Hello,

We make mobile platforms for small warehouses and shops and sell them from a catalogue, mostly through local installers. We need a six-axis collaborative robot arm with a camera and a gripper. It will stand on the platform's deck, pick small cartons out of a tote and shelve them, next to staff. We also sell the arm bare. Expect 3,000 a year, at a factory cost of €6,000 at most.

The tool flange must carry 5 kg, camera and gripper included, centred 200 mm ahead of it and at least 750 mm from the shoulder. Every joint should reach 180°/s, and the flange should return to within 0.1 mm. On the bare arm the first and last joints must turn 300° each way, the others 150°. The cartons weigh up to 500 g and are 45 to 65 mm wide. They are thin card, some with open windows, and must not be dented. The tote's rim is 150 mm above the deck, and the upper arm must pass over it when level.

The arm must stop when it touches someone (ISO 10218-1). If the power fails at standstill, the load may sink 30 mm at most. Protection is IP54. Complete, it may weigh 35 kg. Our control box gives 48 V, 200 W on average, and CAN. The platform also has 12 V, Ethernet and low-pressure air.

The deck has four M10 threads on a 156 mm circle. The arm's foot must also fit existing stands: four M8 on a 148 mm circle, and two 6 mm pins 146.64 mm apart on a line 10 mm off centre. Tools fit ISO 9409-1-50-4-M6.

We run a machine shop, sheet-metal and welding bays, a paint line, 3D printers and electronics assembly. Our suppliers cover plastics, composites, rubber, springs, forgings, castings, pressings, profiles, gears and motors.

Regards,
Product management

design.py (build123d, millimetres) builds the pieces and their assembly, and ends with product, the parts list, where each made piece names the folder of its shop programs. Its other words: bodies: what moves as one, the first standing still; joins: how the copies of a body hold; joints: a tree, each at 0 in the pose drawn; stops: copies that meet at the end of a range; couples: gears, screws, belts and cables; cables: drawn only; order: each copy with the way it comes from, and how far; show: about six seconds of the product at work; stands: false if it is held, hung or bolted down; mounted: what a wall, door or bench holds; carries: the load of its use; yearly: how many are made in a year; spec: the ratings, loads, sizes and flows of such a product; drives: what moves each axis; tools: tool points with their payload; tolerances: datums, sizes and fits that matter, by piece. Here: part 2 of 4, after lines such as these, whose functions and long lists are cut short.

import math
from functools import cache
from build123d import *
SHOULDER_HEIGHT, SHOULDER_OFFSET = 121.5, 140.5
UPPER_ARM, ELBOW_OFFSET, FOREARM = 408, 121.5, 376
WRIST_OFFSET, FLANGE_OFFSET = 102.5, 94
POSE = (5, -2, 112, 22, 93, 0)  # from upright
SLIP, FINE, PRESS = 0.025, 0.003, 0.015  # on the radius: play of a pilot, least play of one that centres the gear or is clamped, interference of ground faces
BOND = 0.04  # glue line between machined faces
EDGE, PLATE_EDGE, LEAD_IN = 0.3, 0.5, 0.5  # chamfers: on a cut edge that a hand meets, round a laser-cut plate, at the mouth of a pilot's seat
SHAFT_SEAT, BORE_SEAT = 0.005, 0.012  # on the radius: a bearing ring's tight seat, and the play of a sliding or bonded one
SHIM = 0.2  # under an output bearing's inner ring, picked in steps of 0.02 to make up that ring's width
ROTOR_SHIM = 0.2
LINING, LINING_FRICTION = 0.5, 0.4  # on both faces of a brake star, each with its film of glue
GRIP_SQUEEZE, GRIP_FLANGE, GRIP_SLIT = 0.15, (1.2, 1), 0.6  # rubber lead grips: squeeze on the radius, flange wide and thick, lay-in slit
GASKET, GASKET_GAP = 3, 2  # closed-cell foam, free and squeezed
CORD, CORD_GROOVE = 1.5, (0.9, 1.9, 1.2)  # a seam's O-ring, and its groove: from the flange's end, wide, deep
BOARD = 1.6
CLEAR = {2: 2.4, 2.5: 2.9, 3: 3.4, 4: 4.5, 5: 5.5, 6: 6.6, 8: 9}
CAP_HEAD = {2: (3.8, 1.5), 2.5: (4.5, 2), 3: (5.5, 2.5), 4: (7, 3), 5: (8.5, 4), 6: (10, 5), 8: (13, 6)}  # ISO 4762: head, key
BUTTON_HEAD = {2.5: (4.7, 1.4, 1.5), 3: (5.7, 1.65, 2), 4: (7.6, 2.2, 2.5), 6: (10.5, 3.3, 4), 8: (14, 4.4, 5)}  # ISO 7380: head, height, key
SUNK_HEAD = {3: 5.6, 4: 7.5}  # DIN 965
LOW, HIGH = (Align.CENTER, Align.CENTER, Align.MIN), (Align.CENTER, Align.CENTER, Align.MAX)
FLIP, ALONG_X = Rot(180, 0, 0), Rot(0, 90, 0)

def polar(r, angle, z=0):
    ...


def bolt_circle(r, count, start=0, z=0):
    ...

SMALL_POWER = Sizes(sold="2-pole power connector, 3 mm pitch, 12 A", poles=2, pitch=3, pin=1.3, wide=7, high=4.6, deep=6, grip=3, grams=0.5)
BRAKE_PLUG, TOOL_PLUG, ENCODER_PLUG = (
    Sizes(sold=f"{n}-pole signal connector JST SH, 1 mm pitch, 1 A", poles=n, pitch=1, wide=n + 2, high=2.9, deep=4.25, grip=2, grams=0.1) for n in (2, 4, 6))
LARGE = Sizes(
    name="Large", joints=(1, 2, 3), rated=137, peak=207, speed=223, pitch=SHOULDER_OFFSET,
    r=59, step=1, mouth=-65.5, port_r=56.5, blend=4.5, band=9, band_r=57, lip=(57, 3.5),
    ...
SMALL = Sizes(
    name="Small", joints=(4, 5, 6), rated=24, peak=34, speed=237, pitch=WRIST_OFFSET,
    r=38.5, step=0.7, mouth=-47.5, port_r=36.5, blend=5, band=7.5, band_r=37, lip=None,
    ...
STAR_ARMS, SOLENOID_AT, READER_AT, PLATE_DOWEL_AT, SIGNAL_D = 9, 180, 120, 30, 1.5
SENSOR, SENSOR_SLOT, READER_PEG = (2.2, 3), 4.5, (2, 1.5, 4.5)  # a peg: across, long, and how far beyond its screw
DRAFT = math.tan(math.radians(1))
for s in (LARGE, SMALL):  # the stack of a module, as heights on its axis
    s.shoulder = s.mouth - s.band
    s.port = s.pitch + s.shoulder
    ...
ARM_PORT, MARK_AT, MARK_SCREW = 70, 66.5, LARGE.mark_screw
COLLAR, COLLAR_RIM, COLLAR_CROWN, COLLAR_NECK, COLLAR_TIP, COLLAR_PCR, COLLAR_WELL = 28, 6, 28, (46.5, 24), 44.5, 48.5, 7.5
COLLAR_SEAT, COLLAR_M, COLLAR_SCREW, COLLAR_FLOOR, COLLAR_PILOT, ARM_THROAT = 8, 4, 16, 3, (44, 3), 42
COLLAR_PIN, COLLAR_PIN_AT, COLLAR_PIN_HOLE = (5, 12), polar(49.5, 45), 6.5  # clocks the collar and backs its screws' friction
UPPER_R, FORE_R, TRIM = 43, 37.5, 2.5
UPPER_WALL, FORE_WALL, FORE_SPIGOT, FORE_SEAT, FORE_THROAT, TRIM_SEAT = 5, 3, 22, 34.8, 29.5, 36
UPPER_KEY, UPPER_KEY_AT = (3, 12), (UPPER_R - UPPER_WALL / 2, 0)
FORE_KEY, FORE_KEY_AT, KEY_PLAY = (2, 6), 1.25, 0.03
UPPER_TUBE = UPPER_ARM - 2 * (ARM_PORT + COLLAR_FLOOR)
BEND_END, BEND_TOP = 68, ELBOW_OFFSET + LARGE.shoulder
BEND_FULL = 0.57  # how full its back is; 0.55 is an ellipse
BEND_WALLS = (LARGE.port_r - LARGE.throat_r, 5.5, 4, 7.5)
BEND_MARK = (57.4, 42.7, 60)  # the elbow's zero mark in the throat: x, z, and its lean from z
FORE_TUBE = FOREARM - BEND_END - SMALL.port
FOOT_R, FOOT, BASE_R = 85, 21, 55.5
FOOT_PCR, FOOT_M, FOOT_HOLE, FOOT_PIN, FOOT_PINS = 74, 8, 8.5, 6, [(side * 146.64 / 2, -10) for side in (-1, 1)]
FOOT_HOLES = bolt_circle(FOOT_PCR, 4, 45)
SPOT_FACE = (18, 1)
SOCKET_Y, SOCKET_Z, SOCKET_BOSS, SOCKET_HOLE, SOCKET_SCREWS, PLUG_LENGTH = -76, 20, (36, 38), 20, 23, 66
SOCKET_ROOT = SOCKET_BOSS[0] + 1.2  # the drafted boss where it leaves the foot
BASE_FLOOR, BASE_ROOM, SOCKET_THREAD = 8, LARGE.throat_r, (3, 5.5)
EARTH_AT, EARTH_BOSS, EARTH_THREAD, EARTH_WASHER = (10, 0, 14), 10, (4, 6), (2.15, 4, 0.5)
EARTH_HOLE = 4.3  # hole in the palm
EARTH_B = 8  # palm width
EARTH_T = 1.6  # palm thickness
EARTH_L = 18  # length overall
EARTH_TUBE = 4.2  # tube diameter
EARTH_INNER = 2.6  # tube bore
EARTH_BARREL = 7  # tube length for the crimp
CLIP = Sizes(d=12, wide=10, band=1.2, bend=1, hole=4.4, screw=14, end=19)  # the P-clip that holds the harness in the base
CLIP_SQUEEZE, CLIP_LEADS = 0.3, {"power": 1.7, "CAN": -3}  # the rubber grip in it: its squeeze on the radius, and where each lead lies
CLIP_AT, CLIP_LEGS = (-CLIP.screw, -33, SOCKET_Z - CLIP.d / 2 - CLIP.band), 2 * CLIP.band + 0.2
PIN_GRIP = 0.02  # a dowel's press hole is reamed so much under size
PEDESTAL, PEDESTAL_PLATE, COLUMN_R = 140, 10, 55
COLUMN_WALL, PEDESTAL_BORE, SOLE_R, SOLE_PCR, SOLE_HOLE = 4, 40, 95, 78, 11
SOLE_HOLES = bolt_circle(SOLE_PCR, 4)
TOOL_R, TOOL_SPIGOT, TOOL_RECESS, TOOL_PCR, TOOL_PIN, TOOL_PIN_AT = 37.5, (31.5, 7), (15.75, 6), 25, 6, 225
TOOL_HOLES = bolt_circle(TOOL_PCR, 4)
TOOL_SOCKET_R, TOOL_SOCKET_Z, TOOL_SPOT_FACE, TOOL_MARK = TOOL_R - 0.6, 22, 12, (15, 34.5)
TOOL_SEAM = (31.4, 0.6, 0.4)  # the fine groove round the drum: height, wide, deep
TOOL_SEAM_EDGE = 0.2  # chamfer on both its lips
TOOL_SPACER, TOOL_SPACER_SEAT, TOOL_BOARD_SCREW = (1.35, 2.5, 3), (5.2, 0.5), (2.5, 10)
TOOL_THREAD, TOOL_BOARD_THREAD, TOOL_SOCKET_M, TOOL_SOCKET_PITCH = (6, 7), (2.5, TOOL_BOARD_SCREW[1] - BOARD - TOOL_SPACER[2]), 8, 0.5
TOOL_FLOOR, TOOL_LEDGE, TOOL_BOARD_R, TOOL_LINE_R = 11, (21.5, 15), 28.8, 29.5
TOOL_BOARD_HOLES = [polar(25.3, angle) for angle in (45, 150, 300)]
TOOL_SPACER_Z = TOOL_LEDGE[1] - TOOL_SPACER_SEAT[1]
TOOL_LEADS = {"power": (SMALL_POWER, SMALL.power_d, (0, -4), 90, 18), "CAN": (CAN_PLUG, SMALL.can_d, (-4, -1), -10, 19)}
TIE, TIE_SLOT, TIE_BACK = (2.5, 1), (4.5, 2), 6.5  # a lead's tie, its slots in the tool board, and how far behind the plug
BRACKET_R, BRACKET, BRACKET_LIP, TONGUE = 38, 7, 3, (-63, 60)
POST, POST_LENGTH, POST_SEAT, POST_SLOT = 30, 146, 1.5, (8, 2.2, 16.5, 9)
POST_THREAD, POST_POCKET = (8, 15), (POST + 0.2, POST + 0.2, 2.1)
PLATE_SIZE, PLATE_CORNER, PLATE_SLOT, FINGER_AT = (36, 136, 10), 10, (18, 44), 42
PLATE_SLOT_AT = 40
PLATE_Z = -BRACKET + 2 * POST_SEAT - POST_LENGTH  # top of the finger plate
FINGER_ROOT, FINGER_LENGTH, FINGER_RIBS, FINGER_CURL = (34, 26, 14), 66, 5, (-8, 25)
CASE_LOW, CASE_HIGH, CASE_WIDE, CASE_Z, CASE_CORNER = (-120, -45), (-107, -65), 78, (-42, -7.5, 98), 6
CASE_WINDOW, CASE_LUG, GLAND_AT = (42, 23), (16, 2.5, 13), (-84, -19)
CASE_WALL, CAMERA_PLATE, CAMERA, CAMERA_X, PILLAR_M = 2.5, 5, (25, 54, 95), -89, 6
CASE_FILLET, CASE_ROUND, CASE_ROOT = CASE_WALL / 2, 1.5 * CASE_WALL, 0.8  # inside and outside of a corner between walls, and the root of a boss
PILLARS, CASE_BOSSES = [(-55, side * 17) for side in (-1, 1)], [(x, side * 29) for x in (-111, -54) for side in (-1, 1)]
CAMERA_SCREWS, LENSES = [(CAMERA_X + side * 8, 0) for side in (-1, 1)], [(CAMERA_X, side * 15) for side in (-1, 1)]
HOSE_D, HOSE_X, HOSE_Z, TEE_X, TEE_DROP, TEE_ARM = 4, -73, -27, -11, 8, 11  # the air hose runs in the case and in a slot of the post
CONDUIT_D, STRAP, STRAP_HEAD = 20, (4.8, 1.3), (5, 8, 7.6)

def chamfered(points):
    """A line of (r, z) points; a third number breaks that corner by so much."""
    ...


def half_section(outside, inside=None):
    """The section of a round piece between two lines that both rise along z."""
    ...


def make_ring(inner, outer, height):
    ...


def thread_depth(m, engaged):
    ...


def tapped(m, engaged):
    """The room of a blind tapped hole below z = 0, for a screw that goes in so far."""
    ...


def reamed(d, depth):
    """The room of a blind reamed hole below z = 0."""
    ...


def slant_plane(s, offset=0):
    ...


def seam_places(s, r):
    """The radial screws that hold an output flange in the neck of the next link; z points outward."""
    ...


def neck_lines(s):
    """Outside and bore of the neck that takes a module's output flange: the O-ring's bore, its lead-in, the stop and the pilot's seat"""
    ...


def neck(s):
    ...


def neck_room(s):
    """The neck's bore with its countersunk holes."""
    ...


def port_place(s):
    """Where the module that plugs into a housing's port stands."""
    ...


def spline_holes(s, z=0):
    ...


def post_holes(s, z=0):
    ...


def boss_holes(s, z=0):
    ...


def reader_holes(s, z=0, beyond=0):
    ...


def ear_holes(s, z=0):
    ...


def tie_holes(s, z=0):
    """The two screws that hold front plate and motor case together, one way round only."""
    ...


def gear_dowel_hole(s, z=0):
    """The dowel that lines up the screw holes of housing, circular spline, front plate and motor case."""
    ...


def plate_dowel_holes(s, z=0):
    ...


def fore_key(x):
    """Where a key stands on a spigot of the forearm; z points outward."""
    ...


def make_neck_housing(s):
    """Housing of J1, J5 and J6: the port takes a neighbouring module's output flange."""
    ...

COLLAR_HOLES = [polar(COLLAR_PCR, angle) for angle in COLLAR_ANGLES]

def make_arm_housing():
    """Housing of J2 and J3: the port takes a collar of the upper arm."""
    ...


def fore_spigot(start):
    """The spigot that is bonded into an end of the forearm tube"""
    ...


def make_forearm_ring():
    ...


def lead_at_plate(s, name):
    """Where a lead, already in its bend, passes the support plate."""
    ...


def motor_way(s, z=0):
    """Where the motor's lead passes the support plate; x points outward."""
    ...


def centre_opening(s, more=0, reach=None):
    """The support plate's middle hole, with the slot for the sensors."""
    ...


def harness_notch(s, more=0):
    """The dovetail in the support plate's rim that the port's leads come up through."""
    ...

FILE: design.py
def make_centre_grip(s, harness):
    """Holds both leads where they leave the wire tube: its flange takes their pull, and its nose in the sensor slot their twist.
    Its holes suit the harness that passes: the elbow is a large joint, and passes the wrists' thin one."""
    power, can = (lead_at_plate(s, f"centre {line}") for line in ("power", "CAN"))
    with BuildPart() as grip:
        extrude(centre_opening(s, GRIP_SQUEEZE, s.tube[0] + GRIP_FLANGE[0]), s.support)
        with Locations((0, 0, s.support)):
            Cylinder(s.tube[0] + GRIP_FLANGE[0] + 0.2, GRIP_FLANGE[1], align=LOW)
        with BuildSketch():
            for at, d in ((power, harness.power_d), (can, harness.can_d)):
                with Locations(at):
                    Circle(d / 2 - GRIP_SQUEEZE)
            with Locations(Pos(can) * Rot(0, 0, (power - can).get_angle(Vector(1, 0)))):
                Rectangle(2 * s.tube[1], GRIP_SLIT, align=(Align.MIN, Align.CENTER))
        extrude(amount=s.support + GRIP_FLANGE[1], mode=Mode.SUBTRACT)
    return grip.part


def make_port_grip(s):
    """Holds both leads that come from the side port; the plate's edge shuts its slits."""
    with BuildPart() as grip:
        extrude(harness_notch(s, GRIP_SQUEEZE), s.support)
        extrude(Pos(0, 0, s.support) * harness_notch(s, GRIP_FLANGE[0]), GRIP_FLANGE[1])
        Cylinder(s.board_r + 0.5, s.standoff, align=LOW, mode=Mode.INTERSECT)
        with BuildSketch():
            for name in ("port power", "port CAN"):
                with Locations(lead_at_plate(s, name)):
                    Circle(s.leads[name][1] / 2 - GRIP_SQUEEZE)
                    Rectangle(8, GRIP_SLIT, align=(Align.MAX, Align.CENTER))
        extrude(amount=s.support + GRIP_FLANGE[1], mode=Mode.SUBTRACT)
    return grip.part


def lead_place(lead, z):
    """The rear of a lead's plug, on the board; x points into the socket."""
    _, _, rise, heading, run = lead
    return Pos(*rise, z) * Rot(0, 0, heading) * Pos(run, 0, 0)


def socket_pins(lead):
    """Where the pins of a power socket pass through the board."""
    kind = lead[0]
    return [lead_place(lead, 0) * Pos(kind.grip + kind.deep / 2, (k - (kind.poles - 1) / 2) * kind.pitch) for k in range(kind.poles)]


def make_drive_board(s):
    with BuildPart() as board:
        with BuildSketch():
            Circle(s.board_r)
            Circle(s.board_hole, mode=Mode.SUBTRACT)
            with Locations(polar(s.pin_at, SOLENOID_AT)):
                Circle(s.solenoid[0] + 0.6, mode=Mode.SUBTRACT)
                RectangleRounded(BRAKE_PLUG.wide + 0.6, s.solenoid[0] + BRAKE_PLUG.high + 0.3, 1, align=(Align.CENTER, Align.MIN), mode=Mode.SUBTRACT)  # its lead
            with Locations(*post_holes(s)):
                Circle(s.post_m / 2 + 0.15, mode=Mode.SUBTRACT)
            with Locations((s.gallery, 0)):  # way of the harness
                RectangleRounded(4.6 * s.power_d, 3.4 * s.power_d + 2, 1.5, mode=Mode.SUBTRACT)
            for name in ("centre power", "port power", "motor"):
                with Locations(*socket_pins(s.leads[name])):
                    Circle(s.leads[name][0].pin / 2, mode=Mode.SUBTRACT)
            for name in ("centre power", "motor", "encoder"):  # room for each lead's bend
                _, d, rise, heading, _ = s.leads[name]
                with Locations(Pos(*rise) * Rot(0, 0, heading) * Pos(d, 0)):
                    SlotCenterToCenter(2 * d, d + 1.2, mode=Mode.SUBTRACT)
            for name, angle in (("motor", s.lead_at), ("encoder", READER_AT)):  # slits that the leads are laid in through
                with Locations(Pos(*s.leads[name][2]) * Rot(0, 0, angle) * Pos(10.5, 0)):
                    SlotCenterToCenter(20, s.leads[name][1] + 0.5, mode=Mode.SUBTRACT)
        extrude(amount=BOARD)
    return board.part


# ================================================================ bought pieces of a module
def make_circular_spline(s):
    with BuildPart() as ring:  # the fine teeth of the gear set are drawn as smooth faces
        revolve(half_section([(s.spline_r, 0, 0.6), (s.spline_r, s.spline, 0.6)], [(s.teeth_r + 0.1, 0), (s.teeth_r + 0.1, s.spline)]), Axis.Z)
        with Locations(*spline_holes(s)):
            Hole(CLEAR[s.spline_m] / 2)
        with Locations(*tie_holes(s)):
            Hole(CLEAR[s.post_m] / 2)
        with Locations(gear_dowel_hole(s)):
            Hole(s.gear_dowel[0] / 2 + 0.1)
    return ring.part


def make_flexspline(s):
    (bore, boss, thick), r, wall, top = s.boss, s.teeth_r - 0.2, s.gear / 40, s.cup + s.spline - 0.5
    with BuildPart() as cup:
        revolve(half_section([(boss, 0), (boss, 0.5), (r, 0.5, 3 * wall), (r, top)],
                             [(bore, 0), (bore, thick), (boss, thick), (boss, 0.5 + wall), (r - wall, 0.5 + wall, 2.5 * wall), (r - wall, top)]), Axis.Z)
        with Locations(*boss_holes(s)):
            Hole(CLEAR[s.boss_m] / 2)
    return cup.part


def make_wave_generator(s):
    r, top, race, ball = s.teeth_r - 0.3 - s.gear / 40, s.spline - 0.8, 0.82 * s.teeth_r, 0.07 * s.teeth_r
    seat = s.front[0] + SHAFT_SEAT + FINE
    with BuildPart() as cam:
        revolve(half_section([(r, 0, 0.4), (r, top)], [(s.shaft_bore, 0), (s.shaft_bore, s.wave_web), (seat, s.wave_web), (seat, top, 0.3)]), Axis.Z)
        with BuildSketch(Plane.XY.offset(top)):  # between the races of the thin bearing
            Circle(race + 0.8 * ball)
            Circle(race - 0.8 * ball, mode=Mode.SUBTRACT)
            with PolarLocations(race, 23):
                Circle(ball, mode=Mode.SUBTRACT)
        extrude(amount=-top / 2, mode=Mode.SUBTRACT)
        with PolarLocations(s.wave_pcr, s.wave_n):
            Hole(CLEAR[s.wave_m] / 2)
    return cam.part


def make_cross_ring(s, outer):
    """A ring of the crossed roller bearing, with its vee race."""
    (bore, r, wide), (pitch, roller), side = s.cross, s.roller, 1 if outer else -1
    land, vee = pitch + side * 0.3, 0.7 * roller - 0.3
    race = [(land, 0), (land, wide / 2 - vee), (land + side * vee, wide / 2), (land, wide / 2 + vee), (land, wide)]
    if not outer:  # the rollers are drawn as part of the inner ring
        race[2] = (pitch + vee + 0.25, wide / 2)
        race[1], race[3] = (land, wide / 2 - vee - 0.55), (land, wide / 2 + vee + 0.55)
    with BuildPart() as ring:
        revolve(half_section([(r, 0, 0.6), (r, wide, 0.6)], race) if outer else half_section(race, [(bore, 0, 0.6), (bore, wide, 0.6)]), Axis.Z)
    return ring.part


def make_bearing_ring(sizes, outer):
    """A ring of a thin ball bearing: the outer one with the seals, the inner one with the path of the balls"""
    bore, r, wide = sizes
    land, ball = 0.3 * (r - bore), 0.28 * (r - bore)
    with BuildPart() as ring:
        if outer:
            lip = [(r - land, 0), (r - land, 0.3), (bore + land + 0.05, 0.3), (bore + land + 0.05, 0.7), (r - land, 0.7)]
            revolve(half_section([(r, 0, 0.3), (r, wide, 0.3)], [*lip, *[(x, wide - z) for x, z in lip[::-1]]]), Axis.Z)
        else:
            revolve(half_section([(bore + land, 0), (bore + land, wide)], [(bore, 0, 0.3), (bore, wide, 0.3)]), Axis.Z)
        with Locations((0, 0, wide / 2)):
            Torus((bore + r) / 2, ball + 0.03 * outer, mode=Mode.SUBTRACT if outer else Mode.ADD)
    return ring.part


def make_shaft_seal(sizes):
    shaft, r, wide = sizes
    with BuildPart() as seal:
        revolve(half_section([(r, 0, 0.3), (r, wide), (r - 0.8, wide), (r - 0.8, 1), (shaft + 1.2, 1), (shaft + 0.9, wide - 0.4)],
                             [(shaft + 0.5, 0), (shaft, wide - 1.4), (shaft, wide - 0.9), (shaft + 0.3, wide - 0.4)]), Axis.Z)
    return seal.part


def make_stator(s):
    """Lamination stack with 18 slots."""
    with BuildPart() as stack:
        with BuildSketch():
            Circle(s.stator_r)
            Circle(s.gap_r, mode=Mode.SUBTRACT)
            with PolarLocations(s.gap_r, 18, 10):
                Rectangle(2.4, 1.2, mode=Mode.SUBTRACT)
        extrude(amount=s.stack)
        add(make_windings(s), mode=Mode.SUBTRACT)
    return stack.part


@cache
def make_windings(s):
    """The coils: their bars in the slots, and both potted ends."""
    outer, inner = s.stator_r - s.rim, s.gap_r + 1.5
    with BuildPart() as coils:
        for z in (-s.winding, s.stack):
            revolve(half_section([(outer, z, 0.6), (outer, z + s.winding, 0.6)], [(inner, z, 0.6), (inner, z + s.winding, 0.6)]), Axis.Z)
        with PolarLocations((outer + inner) / 2, 18, 10):
            Box(outer - inner - 1.6, inner / 6, s.stack, align=LOW)
    return coils.part


def make_rotor(s):
    """Steel ring with 20 magnets."""
    r = s.gap_r - 0.6
    with BuildPart() as rotor:
        with BuildSketch():
            Circle(r)
            Circle(s.rotor_bore, mode=Mode.SUBTRACT)
            with PolarLocations(r, 20):
                Rectangle(r - s.rotor_bore, 0.6, mode=Mode.SUBTRACT)
        extrude(amount=s.stack)
    return rotor.part


def make_wave_spring(w):
    """Drawn 0.1 into each face that it presses, with its nested turns as one strip"""
    sheet, points = w.turns * w.strip, 6 * w.waves
    wave = (w.fitted + 0.2 - sheet) / 2
    rims = [Edge.make_spline([polar(r, 360 * k / points, wave - 0.1 + wave * math.cos(math.radians(60 * k))) for k in range(points)], periodic=True)
            for r in (w.bore, w.bore + w.wide)]
    with BuildPart() as spring:
        extrude(Face.make_surface_from_curves(*rims), sheet, dir=(0, 0, 1))
    return spring.part


def make_disc_spring(w):
    """A tall cone, pressed just past the crest of its force, which therefore hardly changes as the linings wear. Drawn 0.1 into each face that it presses."""
    rim, rise = w.bore + w.wide, w.fitted + 0.1 - w.strip
    with BuildPart() as spring:
        revolve(half_section([(rim, rise), (rim, rise + w.strip)], [(w.bore, -0.1), (w.bore, w.strip - 0.1)]), Axis.Z)
    return spring.part


def make_circlip(s):
    """Without lugs and with a narrow gap, so that the brake spring bears all round."""
    groove, thickness, wide = s.clip
    with BuildPart() as clip:
        with BuildSketch():
            Circle(groove + wide)
            Circle(groove, mode=Mode.SUBTRACT)
            Rectangle(thickness, 2 * groove, align=(Align.CENTER, Align.MAX), mode=Mode.SUBTRACT)
        extrude(amount=thickness)
    return clip.part


def make_solenoid(s):
    """Its nose guides the pin right down to the star, and its flange takes the blow."""
    (r, high), (ear, thick) = s.solenoid, s.ears
    with BuildPart() as body:
        Cylinder(r, high, align=LOW)
        Cylinder(s.nose_r - SLIP, s.deck_z - s.star_z - s.stroke, align=HIGH)
        with BuildSketch():
            SlotCenterToCenter(2 * ear, 2 * s.post_m + 1, rotation=90)
            with Locations((0, -ear), (0, ear)):
                Circle(CLEAR[s.post_m] / 2, mode=Mode.SUBTRACT)
        extrude(amount=thick)
        Hole(s.pin_r + 0.03)
        with Locations((0, 0, high - 2)):
            Cylinder(s.pin_r + 0.83, 3 + s.stroke, align=HIGH, mode=Mode.SUBTRACT)
    return body.part


def make_brake_pin(s):
    """The solenoid's pin and armature, drawn pulled in: the brake is open. With the cap off, its tail opens the brake by hand."""
    head = s.solenoid[1] + s.stroke + s.pull[0]
    with BuildPart() as pin:
        with Locations((0, 0, head)):
            Cylinder(s.pin_r, head + s.deck_z - s.star_z - s.stroke, align=HIGH)
            Cylinder(s.pin_r + 2, s.pull[1], align=LOW)
        with Locations((0, 0, s.solenoid[1] - 2)):
            Cylinder(s.pin_r + 0.8, 3, align=HIGH)
    return pin.part


def make_gap_pad(s):
    with BuildPart() as pad:
        Box(*s.gap_pad, align=LOW)
    return pad.part


def make_lead_bush(s):
    bore, r, top = s.motor_d / 2 + 0.3, s.motor_d / 2 + 1.35, s.support + 0.8
    with BuildPart() as bush:
        revolve(half_section([(r, 0, 0.3), (r, s.support), (r + 0.7, s.support), (r + 0.7, top)], [(bore, 0), (bore, top, 0.5)]), Axis.Z)
        Box(2 * r, 0.2, top, align=(Align.MIN, Align.CENTER, Align.MIN), mode=Mode.SUBTRACT)
    return bush.part


def make_encoder_head(s):
    """A small board with a sensor over each code ring, and two pegs that locate it."""
    end, wide, screw_r, screw_y = s.reader
    start = s.tube[1] + 0.6
    with BuildPart() as head:
        with BuildSketch():
            with Locations(((start + end) / 2, 0)):
                RectangleRounded(end - start, wide, 1.5)
            with Locations((screw_r, -screw_y), (screw_r, screw_y)):
                Circle(CLEAR[s.reader_m] / 2, mode=Mode.SUBTRACT)
        extrude(amount=1)
        with Locations((sum(s.output_code) / 2, 0), (sum(s.motor_code) / 2, 0)):
            Box(*SENSOR, s.support, align=HIGH)
        with Locations(*[(screw_r + READER_PEG[2], side * screw_y) for side in (-1, 1)]):
            Cylinder(READER_PEG[0] / 2 - SLIP, READER_PEG[1], align=HIGH)
        with Locations((end - 2, 0, 1)):
            Box(3, 6, 1, align=LOW)
    return head.part


def plug_nose(kind, play):
    """The keyed section that a plug and its socket share."""
    wide, high = kind.wide - 1.2 + play, kind.high - 1 + play
    with BuildSketch(Plane.YZ.offset(kind.grip)) as nose, Locations((0, kind.high / 2)):
        Rectangle(wide, high)
        chamfer(nose.vertices().group_by(Axis.Y)[-1], high / 4)
    return nose.sketch


def make_socket(kind):
    with BuildPart() as socket:
        with Locations((kind.grip + kind.deep / 2, 0)):
            Box(kind.deep, kind.wide, kind.high, align=LOW)
        extrude(plug_nose(kind, 0), 0.6 * kind.deep, mode=Mode.SUBTRACT)
    return socket.part


def make_plug(kind):
    with BuildPart() as plug:
        with Locations((kind.grip / 2, 0, kind.high / 2)):
            Box(kind.grip, kind.wide, kind.high - 0.4)
        extrude(plug_nose(kind, 0), 0.6 * kind.deep)
    return plug.part


# ================================================================ standard parts
def hexagon(across, z=0):
    with BuildSketch(Plane.XY.offset(z)) as shape:
        RegularPolygon(across / 2, 6, major_radius=False)
    return shape.sketch


@cache
def make_cap_screw(m, length):
    head, key = CAP_HEAD[m]
    with BuildPart() as screw:
        revolve(half_section([(m / 2, -length, 0.1 * m), (m / 2, 0), (head / 2, 0), (head / 2, m, 0.1 * m)]), Axis.Z)
        extrude(hexagon(key, m), -0.55 * m, mode=Mode.SUBTRACT)
    return screw.part


@cache
def make_button_screw(m, length):
    head, high, key = BUTTON_HEAD[m]
    with BuildPart() as screw:
        revolve(half_section([(m / 2, -length, 0.1 * m), (m / 2, 0), (head / 2, 0), (head / 2, 0.2 * high), (0.38 * head, 0.7 * high), (0.23 * head, high)]), Axis.Z)
        extrude(hexagon(key, high), -0.65 * high, mode=Mode.SUBTRACT)
    return screw.part


def make_sunk_screw(m, length):
    head = SUNK_HEAD[m] / 2
    with BuildPart() as screw:
        revolve(half_section([(m / 2, -length, 0.1 * m), (m / 2, m / 2 - head), (head, 0)]), Axis.Z)
        extrude(hexagon(BUTTON_HEAD[m][2]), -0.45 * m, mode=Mode.SUBTRACT)
    return screw.part


def make_tapping_screw():
    with BuildPart() as screw:
        revolve(half_section([(1.45, -13, 0.8), (1.45, 0), (2.8, 0), (2.8, 2.2, 0.7)]), Axis.Z)
        with Locations((0, 0, 2.2)), PolarLocations(0, 2, 0, 180):
            Box(3, 0.7, 1.4, align=HIGH, mode=Mode.SUBTRACT)
    return screw.part


def make_standoff(m, high, stud):
    with BuildPart() as post:
        extrude(hexagon(CAP_HEAD[m][0]), high)
        Cylinder(m / 2, stud, align=HIGH)
        with Locations((0, 0, high)):
            Cylinder(m / 2, min(high - 0.8, 3 * m), align=HIGH, mode=Mode.SUBTRACT)
    return post.part


def make_o_ring(s):
    with BuildPart() as ring:
        Torus(s.seal_r - CORD / 2, CORD / 2)
    return ring.part


def make_dowel(d, length):
    with BuildPart() as pin:
        revolve(half_section([(d / 2, 0, 0.1 * d), (d / 2, length, 0.1 * d)]), Axis.Z)
    return pin.part


# ================================================================ upper arm and forearm
def collar_lines():
    pilot, deep = COLLAR_PILOT
    bore = UPPER_R - UPPER_WALL
    return ([(pilot - BOND, -deep, 0.5), (pilot - BOND, 0), (LARGE.port_r, 0), (LARGE.port_r, COLLAR_RIM), COLLAR_NECK, (COLLAR_TIP, COLLAR)],
            [(bore, -deep, 0.5), (bore, COLLAR_FLOOR), (UPPER_R + BOND, COLLAR_FLOOR), (UPPER_R + BOND, COLLAR, 0.5)])


def make_collar():
    outside, inside = collar_lines()
    with BuildPart() as collar:
        with BuildSketch(Plane.XZ):
            with BuildLine():
                Polyline(*chamfered([*outside[-2:], *inside[::-1], *outside[:-2]]))
                RadiusArc(outside[-3], outside[-2], -COLLAR_CROWN)
            make_face()
        revolve(axis=Axis.Z)
        with Locations((0, 0, COLLAR_SEAT)), Locations(*COLLAR_HOLES):
            Cylinder(COLLAR_WELL / 2, COLLAR, align=LOW, mode=Mode.SUBTRACT)
            Hole(CLEAR[COLLAR_M] / 2)
        with Locations(COLLAR_PIN_AT):
            add(reamed(COLLAR_PIN[0] - PIN_GRIP, COLLAR_PIN[1] / 2), rotation=(180, 0, 0), mode=Mode.SUBTRACT)
        with Locations(UPPER_KEY_AT):
            Hole((UPPER_KEY[0] - PIN_GRIP) / 2)
    return collar.part


UPPER_KEY_HOLES = [Pos(*UPPER_KEY_AT, 0) * FLIP, Pos(*UPPER_KEY_AT, UPPER_TUBE)]


def make_upper_arm_tube():
    with BuildPart() as tube:
        add(make_ring(UPPER_R - UPPER_WALL, UPPER_R, UPPER_TUBE))
        with Locations(*UPPER_KEY_HOLES):
            add(reamed(UPPER_KEY[0] + KEY_PLAY, UPPER_KEY[1] / 2 + 1), mode=Mode.SUBTRACT)
    return tube.part


def forearm_tube_lines():
    """Each end has a bored seat for its spigot, butts on that spigot's shoulder, and carries its trim ring in a rebate."""
    outside = [(TRIM_SEAT, 0), (TRIM_SEAT, TRIM), (FORE_R, TRIM)]
    inside = [(FORE_SEAT, 0, 0.2), (FORE_SEAT, FORE_SPIGOT + 1), (FORE_R - FORE_WALL, FORE_SPIGOT + 2)]
    return [[*line, *[(r, FORE_TUBE - z, *rest) for r, z, *rest in line[::-1]]] for line in (outside, inside)]


def make_forearm_tube():
    with BuildPart() as tube:
        revolve(half_section(*forearm_tube_lines()), Axis.Z)
        with BuildSketch(Plane.XZ), Locations((0, 0), (0, FORE_TUBE)):  # notches for the keys
            SlotCenterToCenter(2 * FORE_KEY_AT + 0.3, FORE_KEY[0] + KEY_PLAY, rotation=90)
        extrude(amount=-FORE_R, mode=Mode.SUBTRACT)
    return tube.part


def bend_body(walls=(0, 0, 0, 0), start=BEND_TOP):
    """A round section that turns and narrows from the seam ring to the forearm tube, guided by four sections, each less its wall."""
    wide, slim = LARGE.port_r, FORE_R
    guides = []  # x and z of throat and back, half the width
    for pull, wall, top in zip((0, BEND_FULL), walls, (start, BEND_TOP)):
        guides.append(((wide - wall, top - pull * (top - slim + wall)), (wall - wide, top - pull * (top + slim - wall)), wide - wall))
    for pull, wall in zip((BEND_FULL, 0), walls[2:]):
        guides.append(((BEND_END - pull * (BEND_END - wide + wall), slim - wall), (BEND_END - pull * (BEND_END + wide - wall), wall - slim), slim + 5 * pull - wall))
    faces = []
    for quarter in (45, 135, 225, 315):
        arc = [polar(1, quarter), polar(math.sqrt(2), quarter + 45), polar(1, quarter + 90)]
        net = [[((a[0] + b[0] + u * (a[0] - b[0])) / 2, v * half, (a[1] + b[1] + u * (a[1] - b[1])) / 2) for u, v, _ in arc] for a, b, half in guides]
        faces.append(Face.make_bezier_surface(net, [[1, math.sqrt(0.5), 1]] * 4))
    rims = [Wire([face.edges().sort_by(axis)[-1] for face in faces]) for axis in (Axis.Z, Axis.X)]
    return Solid(Shell([*faces, *map(Face, rims)]))


@cache
def bend_room(beyond=45):
    """The cored hollow of the elbow bend: it narrows to the neck's throat and to the spigot's bore"""
    with BuildPart() as room:
        add(bend_body(BEND_WALLS, ELBOW_OFFSET + LARGE.throat_z))
        for end in room.faces().filter_by(GeomType.PLANE):
            extrude(end, beyond)
    return room.part


def bend_mark():
    """The spot face of the elbow's zero mark."""
    x, z, lean = BEND_MARK
    return Pos(x, 0, z) * Rot(0, lean, 0)


def make_elbow_bend():
    with BuildPart() as bend:
        add(bend_body())
        revolve(ALONG_X * half_section(fore_spigot(BEND_END)), Axis.X)
        with Locations((0, 0, ELBOW_OFFSET)):
            add(neck(LARGE))
            add(neck_room(LARGE), mode=Mode.SUBTRACT)
        add(bend_room(), mode=Mode.SUBTRACT)
        with Locations(fore_key(BEND_END + FORE_KEY_AT)):
            add(reamed(*FORE_KEY), mode=Mode.SUBTRACT)
        with Locations(bend_mark()):
            Cylinder(3, 3, align=LOW, mode=Mode.SUBTRACT)
            Cylinder(MARK_SCREW[0] / 2, 14, align=HIGH, mode=Mode.SUBTRACT)
    return bend.part


# ================================================================ base and pedestal
BASE_TOP = SHOULDER_HEIGHT + LARGE.shoulder
SOCKET_PLACE = Pos(0, SOCKET_Y, SOCKET_Z) * Rot(90, 0, 0)
SOCKET_HOLES = bolt_circle(SOCKET_SCREWS / math.sqrt(2), 4, 45)


def base_body(stock=0):
    """Foot, drum and the socket's boss."""
    with BuildPart() as body:
        revolve(half_section([(FOOT_R + stock, -stock, 0.5), (FOOT_R + stock / 2, FOOT, 1), (BASE_R + 0.8, FOOT, 1), (BASE_R, BASE_TOP)]), Axis.Z)
        with BuildSketch(Plane.XY.offset(FOOT - 1)), Locations((0, SOCKET_Y + 12)):
            RectangleRounded(SOCKET_ROOT, 32, 2)
        extrude(amount=SOCKET_BOSS[1] - FOOT + 1, taper=2)
    return body.part


def base_room(top):
    return half_section([(BASE_ROOM - 2, BASE_FLOOR, 3), (BASE_ROOM - 2 + 3 * DRAFT * (top - BASE_FLOOR), top)])


def floor_boss(at, stock=0):
    with BuildPart() as boss, Locations((*at[:2], BASE_FLOOR)):
        Cone(EARTH_BOSS / 2 + 0.6, EARTH_BOSS / 2 - 0.1 * stock, at[2] - BASE_FLOOR + stock, align=LOW)
    return boss.part


def make_base():
    with BuildPart() as base:
        add(base_body())
        with Locations((0, 0, SHOULDER_HEIGHT)):
            add(neck(LARGE))
            add(neck_room(LARGE), mode=Mode.SUBTRACT)
        revolve(base_room(BASE_TOP), Axis.Z, mode=Mode.SUBTRACT)
        add([floor_boss(EARTH_AT), floor_boss(CLIP_AT)])
        with Locations(EARTH_AT, CLIP_AT):
            add(tapped(*EARTH_THREAD), mode=Mode.SUBTRACT)
        with Locations((0, 0, FOOT - SPOT_FACE[1])), Locations(*FOOT_HOLES):
            Hole(FOOT_HOLE / 2)
            Cylinder(SPOT_FACE[0] / 2, 2, align=LOW, mode=Mode.SUBTRACT)
        with Locations(*FOOT_PINS):  # 6 H7
            Hole(FOOT_PIN / 2)
        for spots, d in ((FOOT_HOLES, SPOT_FACE[0]), (FOOT_PINS, FOOT_PIN)):
            with Locations((0, 0, FOOT)), Locations(*spots):
                Cone(d / 2, d / 2 + EDGE, EDGE, align=HIGH, mode=Mode.SUBTRACT)
        split(bisect_by=Plane(SOCKET_PLACE), keep=Keep.BOTTOM)
        chamfer(base.faces().sort_by(Axis.Y)[0].edges().filter_by(lambda e: math.hypot(e.center().X, SOCKET_Y) < FOOT_R - 1), EDGE)
        with Locations(SOCKET_PLACE):
            Cylinder(SOCKET_HOLE / 2, 40, align=HIGH, mode=Mode.SUBTRACT)
            with Locations(*SOCKET_HOLES):
                add(tapped(*SOCKET_THREAD), mode=Mode.SUBTRACT)
    return base.part


def make_base_socket():
    with BuildPart() as socket:
        with BuildSketch():
            RectangleRounded(30, 30, 3)
            with Locations(*SOCKET_HOLES):
                Circle(CLEAR[3] / 2, mode=Mode.SUBTRACT)
        extrude(amount=2.5)
        revolve(half_section([(SOCKET_HOLE / 2 - 0.2, -16), (SOCKET_HOLE / 2 - 0.2, 1), (11, 1), (11, 16)]), Axis.Z)
    return socket.part

def make_earth_lug():
    end = EARTH_L - EARTH_B / 2
    with BuildPart() as lug:
        with BuildSketch():
            Circle(EARTH_B / 2)
            with Locations((EARTH_B / 4, 0)):
                Rectangle(EARTH_B / 2 + 0.2, EARTH_B)
            Circle(EARTH_HOLE / 2, mode=Mode.SUBTRACT)
        extrude(amount=EARTH_T)
        with BuildSketch(Plane.YZ.offset(EARTH_B / 2)):  # the flat palm opens into the tube
            with Locations((0, EARTH_T / 2)):
                RectangleRounded(EARTH_B, EARTH_T, 0.2 * EARTH_T)
        with BuildSketch(Plane.YZ.offset(end - EARTH_BARREL)):
            with Locations((0, EARTH_TUBE / 2)):
                RectangleRounded(EARTH_TUBE, EARTH_TUBE, EARTH_TUBE / 2 - 0.02)  # as good as round
        loft()
        with BuildSketch(Plane.YZ.offset(end - EARTH_BARREL)):
            with Locations((0, EARTH_TUBE / 2)):
                Circle(EARTH_TUBE / 2)
        extrude(amount=EARTH_BARREL)
        with BuildSketch(Plane.YZ.offset(end)):
            with Locations((0, EARTH_TUBE / 2)):
                Circle(EARTH_INNER / 2)
        extrude(amount=-EARTH_BARREL, mode=Mode.SUBTRACT)
        with Locations((end - EARTH_BARREL + 1.3, 0, EARTH_TUBE)):
            Cylinder(0.8, EARTH_TUBE, mode=Mode.SUBTRACT)  # to see that the wire is home
    return lug.part


def make_harness_clip():
    loop, bend, axis, leg = (CLIP.d + CLIP.band) / 2, CLIP.bend + CLIP.band / 2, CLIP.d / 2 + CLIP.band, CLIP_LEGS - CLIP.band / 2
    fall = math.degrees(math.asin((axis - leg - bend) / (loop + bend)))
    knee = polar(loop + bend, fall)[0]
    with BuildPart() as clip:
        with BuildLine(Plane.XZ) as path:
            Line((CLIP.end, CLIP.band / 2), (0, CLIP.band / 2))
            CenterArc((0, axis), loop, -90, -270 - fall)
            CenterArc((knee, leg + bend), bend, 180 - fall, 90 + fall)
            Line((knee, leg), (CLIP.end, leg))
        with BuildSketch(Plane.YZ.offset(CLIP.end)), Locations((0, CLIP.band / 2)):
            Rectangle(CLIP.wide, CLIP.band)
        sweep(path=path.line)
        with Locations((CLIP.screw, 0)):
            Hole(CLIP.hole / 2)
        fillet(clip.edges().filter_by(Axis.Z).group_by(Axis.X)[-1], 0.4 * CLIP.wide)
    return clip.part


BASE_GRIP_PLACE = Pos(0, CLIP_AT[1] + CLIP.wide / 2, SOCKET_Z) * Rot(90, 0, 0)


def make_base_grip():
    """The P-clip squeezes it onto both leads, and its flange takes their pull"""
    with BuildPart() as grip:
        Cylinder(CLIP.d / 2 + CLIP_SQUEEZE, CLIP.wide, align=LOW)
        with Locations((0, 0, CLIP.wide)):
            Cylinder(CLIP.d / 2 + GRIP_FLANGE[0], 2 * GRIP_FLANGE[1], align=LOW)
        with BuildSketch():
            for line, d in (("power", LARGE.power_d), ("CAN", LARGE.can_d)):
                with Locations((CLIP_LEADS[line], 0)):
                    Circle(d / 2 - GRIP_SQUEEZE)
            with Locations((CLIP_LEADS["CAN"], 0)):
                Rectangle(CLIP.d, GRIP_SLIT, align=(Align.MIN, Align.CENTER))
        extrude(amount=CLIP.wide + 2 * GRIP_FLANGE[1], mode=Mode.SUBTRACT)
    return grip.part


def make_base_plug():
    with BuildPart() as plug:
        revolve(half_section([(13.5, 7, 1), (13.5, 22, 1), (11, 22), (10, 44), (12, 44), (12, 56, 1), (8.5, 56), (7.5, PLUG_LENGTH)],
                             [(11, 7), (11, 16), (0, 16), (0, PLUG_LENGTH)]), Axis.Z)
        extrude(hexagon(24.5, 46), 7)
        with Locations((0, 0, 11)), PolarLocations(15.2, 12):  # flutes of the bayonet ring
            Cylinder(2.5, 12, align=LOW, mode=Mode.SUBTRACT)
        with Locations((0, 0, PLUG_LENGTH - 4)):  # the cord clamp's saddle and its two screws
            Box(23, 6, 6)
            with GridLocations(18, 1, 2, 1):
                Cylinder(2.2, 10, rotation=(90, 0, 0))
    return plug.part


def make_pedestal_top():
    with BuildPart() as plate:
        add(make_ring(PEDESTAL_BORE, FOOT_R, PEDESTAL_PLATE))
        chamfer(plate.edges().filter_by(GeomType.CIRCLE), PLATE_EDGE)
        with Locations(*FOOT_HOLES):
            Hole(FOOT_M / 2)
        with Locations(*FOOT_PINS):
            Hole((FOOT_PIN - PIN_GRIP) / 2)
    return plate.part


def make_pedestal_column():
    return make_ring(COLUMN_R - COLUMN_WALL, COLUMN_R, PEDESTAL - 2 * PEDESTAL_PLATE)


def make_pedestal_sole():
    with BuildPart() as plate:  # bolted to the platform
        add(make_ring(PEDESTAL_BORE, SOLE_R, PEDESTAL_PLATE))
        with Locations(*SOLE_HOLES):
            Hole(SOLE_HOLE / 2)
        chamfer(plate.edges().filter_by(GeomType.CIRCLE), PLATE_EDGE)
    return plate.part


# ================================================================ tool end
TOOL_SOCKET_PLACE = Rot(0, 0, TOOL_PIN_AT) * Pos(TOOL_SOCKET_R, 0, TOOL_SOCKET_Z) * ALONG_X
TOOL_MARK_PLACE = Rot(0, 0, TOOL_MARK[0]) * Pos(TOOL_R, 0, TOOL_MARK[1]) * ALONG_X


def tool_housing_lines():
    (spigot, high), (recess, deep), (ledge_r, ledge) = TOOL_SPIGOT, TOOL_RECESS, TOOL_LEDGE
    stub, bore = ([(r, z + FLANGE_OFFSET) for r, z in line] for line in neck_lines(SMALL))
    outside = [(spigot, 0, 0.5), (spigot, high), (TOOL_R, high, 1), (TOOL_R, stub[0][1], EDGE), *stub]
    inside = [(recess, 0, 0.5), (recess, deep), (0, deep), (0, TOOL_FLOOR), (ledge_r, TOOL_FLOOR), (ledge_r, ledge), (SMALL.seal_r, ledge), *bore[1:]]
    return outside, inside


def make_tool_flange():
    with BuildPart() as housing:
        revolve(half_section(*tool_housing_lines()), Axis.Z)
        with Locations((0, 0, TOOL_SEAM[0])):
            add(make_ring(TOOL_R - TOOL_SEAM[2], TOOL_R + 1, TOOL_SEAM[1]), mode=Mode.SUBTRACT)
        chamfer(housing.edges(Select.LAST).filter_by(GeomType.CIRCLE).group_by(SortBy.RADIUS)[-1], TOOL_SEAM_EDGE)
        with Locations((0, 0, FLANGE_OFFSET)):
            add(neck_room(SMALL), mode=Mode.SUBTRACT)
        with Locations(*TOOL_HOLES):
            add(tapped(*TOOL_THREAD), rotation=(180, 0, 0), mode=Mode.SUBTRACT)
        with Locations(polar(TOOL_PCR, TOOL_PIN_AT)):
            add(reamed(TOOL_PIN, TOOL_PIN), rotation=(180, 0, 0), mode=Mode.SUBTRACT)
        with Locations((0, 0, TOOL_SPACER_Z)), Locations(*TOOL_BOARD_HOLES):
            Cylinder(TOOL_SPACER_SEAT[0] / 2, TOOL_SPACER_SEAT[1], align=LOW, mode=Mode.SUBTRACT)
            add(tapped(*TOOL_BOARD_THREAD), mode=Mode.SUBTRACT)
        with Locations(TOOL_SOCKET_PLACE):
            Cylinder(TOOL_SPOT_FACE / 2, 2, align=LOW, mode=Mode.SUBTRACT)
            Cylinder(TOOL_SOCKET_M / 2, 10, align=HIGH, mode=Mode.SUBTRACT)
        with Locations(TOOL_MARK_PLACE):
            Cylinder(SMALL.mark_screw[0] / 2, 10, align=HIGH, mode=Mode.SUBTRACT)
    return housing.part


def tie_place(lead, z=0):
    return lead_place(lead, z) * Pos(-TIE_BACK, 0, 0)


def make_tool_board():
    with BuildPart() as board:
        with BuildSketch():
            Circle(TOOL_BOARD_R)
            with Locations(*TOOL_BOARD_HOLES):
                Circle(1.4, mode=Mode.SUBTRACT)
            with Locations(*map(tie_place, TOOL_LEADS.values())), GridLocations(1, SMALL.power_d + TIE_SLOT[1], 1, 2):
                SlotOverall(*TIE_SLOT, mode=Mode.SUBTRACT)
        extrude(amount=BOARD)
    return board.part


def make_lead_tie():
    """Closed round a lead and the web between two slots of the tool board"""
    (wide, thick), across, high = TIE, SMALL.power_d, BOARD + (SMALL_POWER.high + SMALL.can_d) / 2
    with BuildPart() as tie:
        with BuildSketch(Plane.YZ), Locations((0, high / 2 - BOARD)):
            RectangleRounded(across + 2 * thick, high + 2 * thick, thick)
            Rectangle(across, high, mode=Mode.SUBTRACT)
        extrude(amount=wide / 2, both=True)
        with Locations((0, 0, high - BOARD + thick / 2)):
            Box(wide + 2, wide + 2, 3.5, align=LOW)
    return tie.part


def make_tool_socket():
    """M8 socket with its screw-on dust cap."""
    with BuildPart() as socket:
        revolve(half_section([(4, -7), (4, 0), (4.5, 0), (4.5, 3), (5.2, 3), (5.2, 11, 0.8)]), Axis.Z)
        extrude(hexagon(10), 2.2)
        with Locations(*[(0, 0, 4 + 1.2 * k) for k in range(5)]):  # the cap's ribs and dimple
            add(make_ring(4.9, 6, 0.5), mode=Mode.SUBTRACT)
        with Locations((0, 0, 11)):
            Cone(1, 2, 0.5, align=HIGH, mode=Mode.SUBTRACT)
    return socket.part


# ================================================================ camera and gripper
def make_camera_bracket():
    with BuildPart() as bracket:
        with BuildSketch(Plane.XY.offset(-BRACKET)) as outline:
            Circle(BRACKET_R)
            Rectangle(-TONGUE[0], TONGUE[1], align=(Align.MAX, Align.CENTER))
            fillet(outline.vertices().filter_by(lambda v: v.X < 0), 7)
        extrude(amount=BRACKET + BRACKET_LIP)
        Cylinder(TOOL_SPIGOT[0] + 2 * SLIP, BRACKET_LIP, align=LOW, mode=Mode.SUBTRACT)  # centres on the flange's 63 h7
        chamfer([edge for level in (0, -1) for edge in bracket.edges().group_by(Axis.Z)[level]], PLATE_EDGE)
        with BuildSketch(Plane.XY.offset(-BRACKET)):  # keeps the post from turning
            RectangleRounded(*POST_POCKET)
        extrude(amount=POST_SEAT, mode=Mode.SUBTRACT)
        Hole(CLEAR[8] / 2)
        with Locations(*TOOL_HOLES):
            Hole(CLEAR[6] / 2)
        with Locations(polar(TOOL_PCR, TOOL_PIN_AT)):
            Hole((TOOL_PIN - PIN_GRIP) / 2)
        with Locations(*PILLARS):
            Hole(PILLAR_M / 2)
    return bracket.part


def make_gripper_post():
    """A length of 30 x 30 slot 8 profile, tapped M8 at both ends."""
    mouth, lip, wide, deep = POST_SLOT
    with BuildPart() as post:
        with BuildSketch():
            RectangleRounded(POST, POST, 2)
            half = [(0.1, mouth / 2), (-lip, mouth / 2), (-lip, wide / 2), (-lip - 2.5, wide / 2), (-deep, mouth / 2)]
            with PolarLocations(POST / 2, 4):
                Polygon(*half, *[(x, -y) for x, y in half[::-1]], align=None, mode=Mode.SUBTRACT)
            Circle(3.4, mode=Mode.SUBTRACT)
        extrude(amount=POST_LENGTH)
        with Locations((0, 0, 0), (0, 0, POST_LENGTH)):
            Cylinder(POST_THREAD[0] / 2, 2 * thread_depth(*POST_THREAD), mode=Mode.SUBTRACT)
    return post.part


def make_gripper_plate():
    wide, long, thick = PLATE_SIZE
    with BuildPart() as plate:
        with BuildSketch():
            RectangleRounded(wide, long, PLATE_CORNER)
            with Locations((0, -PLATE_SLOT_AT), (0, PLATE_SLOT_AT)):
                RectangleRounded(*PLATE_SLOT, 5.5, mode=Mode.SUBTRACT)
            Circle(CLEAR[8] / 2, mode=Mode.SUBTRACT)
            with Locations((TEE_X, 0)):  # M5 for the air tee
                Circle(2.5, mode=Mode.SUBTRACT)
        extrude(amount=-thick)
        with BuildSketch():  # keeps the plate from turning on the post
            RectangleRounded(*POST_POCKET)
        extrude(amount=-POST_SEAT, mode=Mode.SUBTRACT)
    return plate.part


def make_finger_root():
    """The soft finger's stiff root, with a tongue for the plate's slot, an M8 stud and two self-closing push-in ports."""
    with BuildPart() as root:
        with BuildSketch():
            RectangleRounded(*FINGER_ROOT[:2], 6)
        extrude(amount=-FINGER_ROOT[2])
        Box(PLATE_SLOT[0] - 0.5, 22, PLATE_SIZE[2] - 1, align=LOW)
        Cylinder(4, PLATE_SIZE[2] + 10, align=LOW)
        with Locations((0, -2, -TEE_DROP + 2)):
            Box(FINGER_ROOT[0] - 10, 6, TEE_DROP, align=HIGH, mode=Mode.SUBTRACT)
        with Locations(*[Pos(x, -3, -TEE_DROP) * Rot(90, 0, 0) for x in (-TEE_X, TEE_X)]):
            Cylinder(HOSE_D / 2, FINGER_ROOT[1], align=LOW, mode=Mode.SUBTRACT)
    return root.part


def make_air_tee():
    with BuildPart() as tee:
        stem = PLATE_SIZE[2] - POST_SEAT - 1
        revolve(half_section([(3.4, -TEE_DROP), (3.4, 0), (2.5, 0), (2.5, stem, 0.4), (1.5, stem), (1.5, stem + 6, 0.3)]), Axis.Z)
        with Locations(Pos(0, 0, -TEE_DROP) * Rot(90, 0, 0)):
            Cylinder(3.7, 2 * TEE_ARM)
            Cylinder(HOSE_D / 2, 2 * TEE_ARM, mode=Mode.SUBTRACT)
        with Locations((0, 0, -TEE_DROP)):
            Cylinder(1, TEE_DROP + stem + 6, align=LOW, mode=Mode.SUBTRACT)
    return tee.part


def make_soft_finger():
    """Silicone bellows: air stretches its ribbed back (+y), and it curls toward -y."""
    wide, thick, _ = FINGER_ROOT
    with BuildPart() as finger:
        for z, size, shift in ((0, (wide, thick), 0), (-12, (wide + 4, thick), 0), (-40, (wide + 2, thick - 4), -2),
                               (-FINGER_LENGTH, (wide - 8, 7), 3.5 - thick / 2)):
            with BuildSketch(Plane.XY.offset(z)), Locations((0, shift)):
                RectangleRounded(*size, min(6, size[1] / 2.5))
        loft(ruled=True)
        with Locations(*[(0, thick / 2, -9 - 7 * k) for k in range(FINGER_RIBS)]):
            Box(2 * wide, thick + 4, 2, mode=Mode.SUBTRACT)
        with Locations((0, -6.5)):  # air passage
            Box(wide - 14, 4, 42, align=HIGH, mode=Mode.SUBTRACT)
        Box(wide - 14, 12, 4, align=HIGH, mode=Mode.SUBTRACT)
    return finger.part


def make_finger_nut():
    with BuildPart() as nut:
        Cylinder(12, 1.5, align=LOW)
        extrude(hexagon(13), 7)
        Hole(4)
    return nut.part


def case_body(inset=0):
    """The camera case's foot and tower, or the room inside them. The wall keeps its thickness round every corner."""
    low, roof, top = CASE_Z
    with BuildPart() as body:
        for (x0, x1), z, narrow in ((CASE_LOW, roof, 0), (CASE_HIGH, top, 1)):
            with BuildSketch(Plane.XY.offset(low)), Locations(((x0 + x1) / 2, 0)):
                RectangleRounded(x1 - x0 - 2 * inset, CASE_WIDE - narrow - 2 * inset, CASE_CORNER - inset)
            extrude(amount=z - inset - low, taper=1)
            if z == top:
                fillet(body.edges(Select.NEW), CASE_FILLET + inset)
            fillet(body.edges().group_by(Axis.Z)[-1], CASE_ROUND - inset)
    return body.part


def case_window():
    """The opening in the foot's outer face."""
    with BuildPart() as window:
        with BuildSketch(Plane.YZ.offset(CASE_LOW[0] - CASE_WALL)) as outline, Locations((0, CASE_Z[0])):
            Trapezoid(*CASE_WINDOW, 85, align=(Align.CENTER, Align.MIN))
            fillet(outline.vertices().group_by(Axis.Y)[-1], 5)
        extrude(amount=2 * CASE_WALL + 1)
    return window.part


def case_boss():
    """A screw boss, rounded into the roof of the foot"""
    high = CASE_Z[1] - CASE_Z[0] - CAMERA_PLATE - CASE_WALL
    with BuildPart() as boss:
        Cone(3, 3.4, high, align=LOW)
        with Locations((0, 0, high)):
            Cylinder(3.5 + CASE_ROOT, CASE_WALL / 2, align=LOW)
        fillet(boss.edges().filter_by(GeomType.CIRCLE).sort_by(SortBy.RADIUS)[1], CASE_ROOT)
    return boss.part


@cache
def case_room():
    with BuildPart() as room:  # round four screw bosses
        add(case_body(CASE_WALL))
        add(case_window())
        with BuildSketch(Plane.YZ.offset(CASE_LOW[1] + CASE_WALL)), Locations((0, CASE_Z[0])):  # way of the hose
            Trapezoid(HOSE_D + 5, HOSE_Z + HOSE_D - CASE_Z[0], 85, align=(Align.CENTER, Align.MIN))
        extrude(amount=-2 * CASE_WALL - 1)
        with Locations((0, 0, CASE_Z[0] + CAMERA_PLATE)), Locations(*CASE_BOSSES):
            add(case_boss(), mode=Mode.SUBTRACT)
            Cone(1.2, 1.05, 14, align=LOW)
    return room.part


def make_camera_case():
    with BuildPart() as case:
        add(case_body())
        with BuildSketch(Plane.XY.offset(CASE_Z[2])), Locations((GLAND_AT[0], 24)):  # guard beside the conduit
            RectangleRounded(*CASE_LUG[:2], 1)
        extrude(amount=CASE_LUG[2], taper=1)
        fillet(case.edges(Select.LAST).group_by(Axis.Z)[0], CASE_FILLET)
        add(case_room(), mode=Mode.SUBTRACT)
        with Locations((*GLAND_AT, CASE_Z[2])):
            Cylinder(10, CASE_WALL, align=HIGH, mode=Mode.SUBTRACT)
        with Locations((0, 0, CASE_Z[1])), Locations(*PILLARS):
            Cylinder(PILLAR_M + 0.2, CASE_ROUND, align=HIGH, mode=Mode.SUBTRACT)
    return case.part


def make_camera_plate():
    with BuildPart() as plate:
        with BuildSketch():
            with Locations((sum(CASE_LOW) / 2, 0)):
                RectangleRounded(CASE_LOW[1] - CASE_LOW[0] - 2 * CASE_WALL - 1, CASE_WIDE - 2 * CASE_WALL - 1, CASE_CORNER - CASE_WALL)
            for spots, d in ((PILLARS, CLEAR[PILLAR_M]), (CASE_BOSSES + CAMERA_SCREWS, CLEAR[3]), (LENSES, 16)):
                with Locations(*spots):
                    Circle(d / 2, mode=Mode.SUBTRACT)
        extrude(amount=CAMERA_PLATE)
    return plate.part


def make_camera():
    with BuildPart() as camera:
        with BuildSketch(), Locations((CAMERA_X, 0)):
            RectangleRounded(*CAMERA[:2], 3)
        extrude(amount=CAMERA[2])
        with Locations(*LENSES):
            Cylinder(7, CAMERA_PLATE, align=HIGH)
        with Locations((*GLAND_AT, CAMERA[2])):
            Cylinder(6, 14, align=LOW)
        with Locations(*CAMERA_SCREWS):
            Cylinder(1.5, 7, align=LOW, mode=Mode.SUBTRACT)
    return camera.part


def make_conduit_fitting():
    with BuildPart() as fitting:
        revolve(half_section([(9.5, -6), (10.5, -CASE_WALL), (9.95, -CASE_WALL), (9.95, 0), (13.5, 0), (13.5, 16, 1.5)],
                             [(8.5, -6), (8.5, 2), (CONDUIT_D / 2 + 0.2, 2), (CONDUIT_D / 2 + 0.2, 16)]), Axis.Z)
    return fitting.part


def conduit_offset(r):
    return r + STRAP[1] + CONDUIT_D / 2 + 1


def make_conduit_strap(r, across):
    """A tie round a tube, with an eye that the conduit slides through: along the tube, or across it"""
    wide, thick = STRAP
    with BuildPart() as strap:
        Cylinder(r + thick, wide)
        with PolarLocations(r + STRAP_HEAD[0] / 2, 1, 60):
            Box(*STRAP_HEAD)
        with Locations(Pos(conduit_offset(r), 0, 0) * Rot(90 * across, 0, 0)):
            Cylinder(CONDUIT_D / 2 + 0.6 + thick, wide - 0.4)
            Cylinder(CONDUIT_D / 2 + 0.6, wide, mode=Mode.SUBTRACT)
        Cylinder(r, wide, mode=Mode.SUBTRACT)
    return strap.part


def along_port(frame, distance):
    return frame * Pos(distance, 0, 0) * ALONG_X


def next_wrist(frame, angle):
    """The housing whose port takes the output of the wrist module at frame."""
    return frame * Rot(0, 0, 180 - angle) * port_place(SMALL).inverse()


BASE = Pos(0, 0, PEDESTAL)
MODULE = {1: BASE * Pos(0, 0, SHOULDER_HEIGHT) * Rot(0, 0, 90 + POSE[0])}
MODULE[2] = MODULE[1] * port_place(LARGE) * Rot(0, 0, 180 + POSE[1])
MODULE[3] = MODULE[2] * Pos(UPPER_ARM, 0, 0) * Rot(0, 0, 180)
ELBOW = MODULE[3] * Pos(0, 0, -ELBOW_OFFSET) * Rot(0, 0, 180 - POSE[2])
MODULE[4] = ELBOW * Pos(FOREARM, 0, 0) * Rot(0, 180, 0)
MODULE[5] = next_wrist(MODULE[4], POSE[3])
MODULE[6] = next_wrist(MODULE[5], POSE[4])
TOOL = MODULE[6] * Pos(0, 0, -FLANGE_OFFSET) * Rot(0, 0, -POSE[5])
OUTPUT = {1: BASE * Pos(0, 0, SHOULDER_HEIGHT), 2: MODULE[1] * port_place(LARGE), 3: ELBOW * Pos(0, 0, ELBOW_OFFSET),
          4: MODULE[5] * port_place(SMALL), 5: MODULE[6] * port_place(SMALL), 6: TOOL * Pos(0, 0, FLANGE_OFFSET)}
SIZE = {j: s for s in (LARGE, SMALL) for j in s.joints}
AXES = dict(enumerate(("base", "shoulder", "elbow", "wrist 1", "wrist 2", "wrist 3"), 1))
LINKS = ("foot", "turret", "upper arm", "forearm", "wrist link", "hand link", "tool")
HOUSING_LINK = {j: LINKS[j if j < 3 else j - 1] for j in AXES}  # J1 and J2 stand on their own outputs
OUTPUT_LINK = {j: LINKS[j - 1 if j < 3 else j] for j in AXES}
FINGERS = [TOOL * Rot(0, 0, turn) * Pos(0, FINGER_AT, PLATE_Z - PLATE_SIZE[2]) for turn in (0, 180)]
UPPER_STRAP, FORE_STRAP = along_port(MODULE[2], 176) * Rot(0, 0, 25), along_port(ELBOW, 205) * Rot(0, 0, 12)
FORE_KEYS = [ELBOW * fore_key(BEND_END + FORE_KEY_AT), MODULE[4] * fore_key(SMALL.port + FORE_KEY_AT)]
PILLAR = -BRACKET - CASE_Z[0] - CAMERA_PLATE


@cache
def layout(s):
    """A module's pieces: whether each rides with the housing, the output or the rotor, and where its copies stand."""
    def at(z):
        return [Pos(0, 0, z)]

    def each(points, turn=Pos()):
        return [Pos(*point) * turn for point in points]

    def plugs(word):
        return [lead_place(lead, s.board_top) for name, lead in s.leads.items() if name.endswith(word)]

    solenoid = each([polar(s.pin_at, SOLENOID_AT, s.deck_z)])
    housing = {
        "cap": at(0), "cap gasket": [slant_plane(s, -GASKET_GAP).location], "cap screw": each(post_holes(s, s.cap_seat)),
        "ring nut": at(0), "output seal": at(s.cross_z - 1 - s.out_seal[2]), "output bearing outer ring": at(s.cross_z),
        "circular spline": at(s.spline_z), "spline screw": each(spline_holes(s, s.case_z + s.case_flange)),
        "gear dowel": each([gear_dowel_hole(s, s.spline_z - s.gear_dowel[2])]), "motor screw": each(tie_holes(s, s.case_z + s.case_flange)),
        "front plate": at(0), "input seal": [Pos(0, 0, s.plate_z + s.in_seal[2]) * FLIP], "front bearing outer ring": at(s.front_z),
        "motor case": at(0), "stator": at(s.stack_z), "windings": at(s.stack_z), "rear bearing outer ring": at(s.rear_z), "preload spring": at(s.hub_z),
        "support plate": at(s.support_z), "plate dowel": each(plate_dowel_holes(s, s.deck_z - s.plate_dowel[1])), "gap pad": each([(*s.bridge, s.deck_z)]),
        **({"lead guide": [motor_way(s, s.wall_z)]} if s is SMALL else {"lead bush": [Pos(motor_way(s, s.support_z).position)]}), "port grip": at(s.support_z),
        "brake solenoid": solenoid, "brake pin": solenoid, "solenoid screw": each(ear_holes(s, s.deck_z + s.ears[1])),
        "encoder head": [Pos(0, 0, s.deck_z) * Rot(0, 0, READER_AT)], "encoder screw": each(reader_holes(s, s.deck_z + 1)),
        "board standoff": each(post_holes(s, s.deck_z)), "drive board": at(s.board_z), "cap standoff": each(post_holes(s, s.board_top)),
        **{f"{word} {half}": plugs(word) for word in ("power", "CAN", "motor", "encoder", "brake") for half in ("socket", "plug")}}
    output = {
        "output flange": at(0), "wire tube": at(0), "output bearing inner ring": at(s.cross_z), "clamp disc": at(s.disc_z), "flexspline": at(s.cup_z),
        "cup washer": at(s.cup_z + s.boss[2]), "flexspline screw": each(boss_holes(s, s.cup_z + s.boss[2] + s.washer)), "output code ring": at(s.code_z),
        "seam screw": seam_places(s, s.neck_r - 0.15), "seam ring": at(s.shoulder), "seam O-ring": at(sum(s.groove_z) / 2),
        "output shim": at(s.cross_z - SHIM), "tail bearing inner ring": at(s.tail_z)}
    rotor = {
        "motor shaft": at(0), "rotor": at(s.stack_z), "front bearing inner ring": at(s.front_z), "rear bearing inner ring": at(s.rear_z),
        "wave generator": at(s.spline_z), "wave generator screw": each(bolt_circle(s.wave_pcr, s.wave_n, 0, s.spline_z), FLIP),
        "brake hub": at(0), "brake star": at(s.star_z), "brake circlip": at(s.clip_z), "brake shim": at(s.clip_z + s.clip[1]), "rotor shim": at(s.rear_z - ROTOR_SHIM),
        "brake spring": at(s.thrust_z - s.brake_spring.fitted), "thrust washer": at(s.thrust_z), "brake lining": at(s.star_z + s.star[2]) + at(s.star_z - LINING),
        "tube seal": [Pos(0, 0, s.shaft_z + s.tube_seal[2] + 0.3) * FLIP], "tail bearing outer ring": at(s.tail_z), "motor code ring": at(s.code_z)}
    return {piece: (side, places) for side, pieces in (("housing", housing), ("output", output), ("rotor", rotor)) for piece, places in pieces.items()}


def fitted(s, piece, shape):
    """The copies of a piece in the three modules of one size."""
    side, places = layout(s)[piece]
    return [(OUTPUT if side == "output" else MODULE)[j] * place * shape for j in s.joints for place in places]


def copies(j, *pieces):
    """The names of these pieces' copies in joint j."""
    s = SIZE[j]
    counts = {piece: len(layout(s)[piece][1]) for piece in pieces}
    return [f"{s.name} {piece}-{s.joints.index(j) * count + k + 1}" for piece, count in counts.items() for k in range(count)]


def placed(shape, frame, points, turn=Pos()):
    return [frame * Pos(*point) * turn * shape for point in points]


if __name__ == "__main__":
    arm_housing, wrist_housing, collar, forearm_ring = make_arm_housing(), make_neck_housing(SMALL), make_collar(), make_forearm_ring()
    collar_pin, finger_root, soft_finger, finger_nut = make_dowel(*COLLAR_PIN), make_finger_root(), make_soft_finger(), make_finger_nut()
    upper_key, forearm_key, lead_tie = make_dowel(*UPPER_KEY), make_dowel(*FORE_KEY), make_lead_tie()
    line_socket, line_plug = make_socket(TOOL_PLUG), make_plug(TOOL_PLUG)
    large_grip, small_grip = make_centre_grip(LARGE, LARGE), make_centre_grip(SMALL, SMALL)
    case_floor = TOOL * Pos(0, 0, CASE_Z[0])
    assembly = Compound(children=[
        Pos(0, 0, 0) * make_pedestal_sole(),  # Pedestal sole-1
        Pos(0, 0, PEDESTAL_PLATE) * make_pedestal_column(),  # Pedestal column-1
        Pos(0, 0, PEDESTAL - PEDESTAL_PLATE) * make_pedestal_top(),  # Pedestal top-1
        BASE * make_base(),  # Base-1
        *placed(make_dowel(6, 20), BASE * Pos(0, 0, -PEDESTAL_PLATE), FOOT_PINS),  # Base pin
        *placed(make_ring(4.2, 8, 1.6), BASE * Pos(0, 0, FOOT - SPOT_FACE[1]), FOOT_HOLES),  # Base washer
        *placed(make_cap_screw(8, 30), BASE * Pos(0, 0, FOOT - SPOT_FACE[1] + 1.6), FOOT_HOLES),  # Base bolt
        BASE * SOCKET_PLACE * make_base_socket(),  # Base socket-1
        BASE * SOCKET_PLACE * make_base_plug(),  # Base plug-1
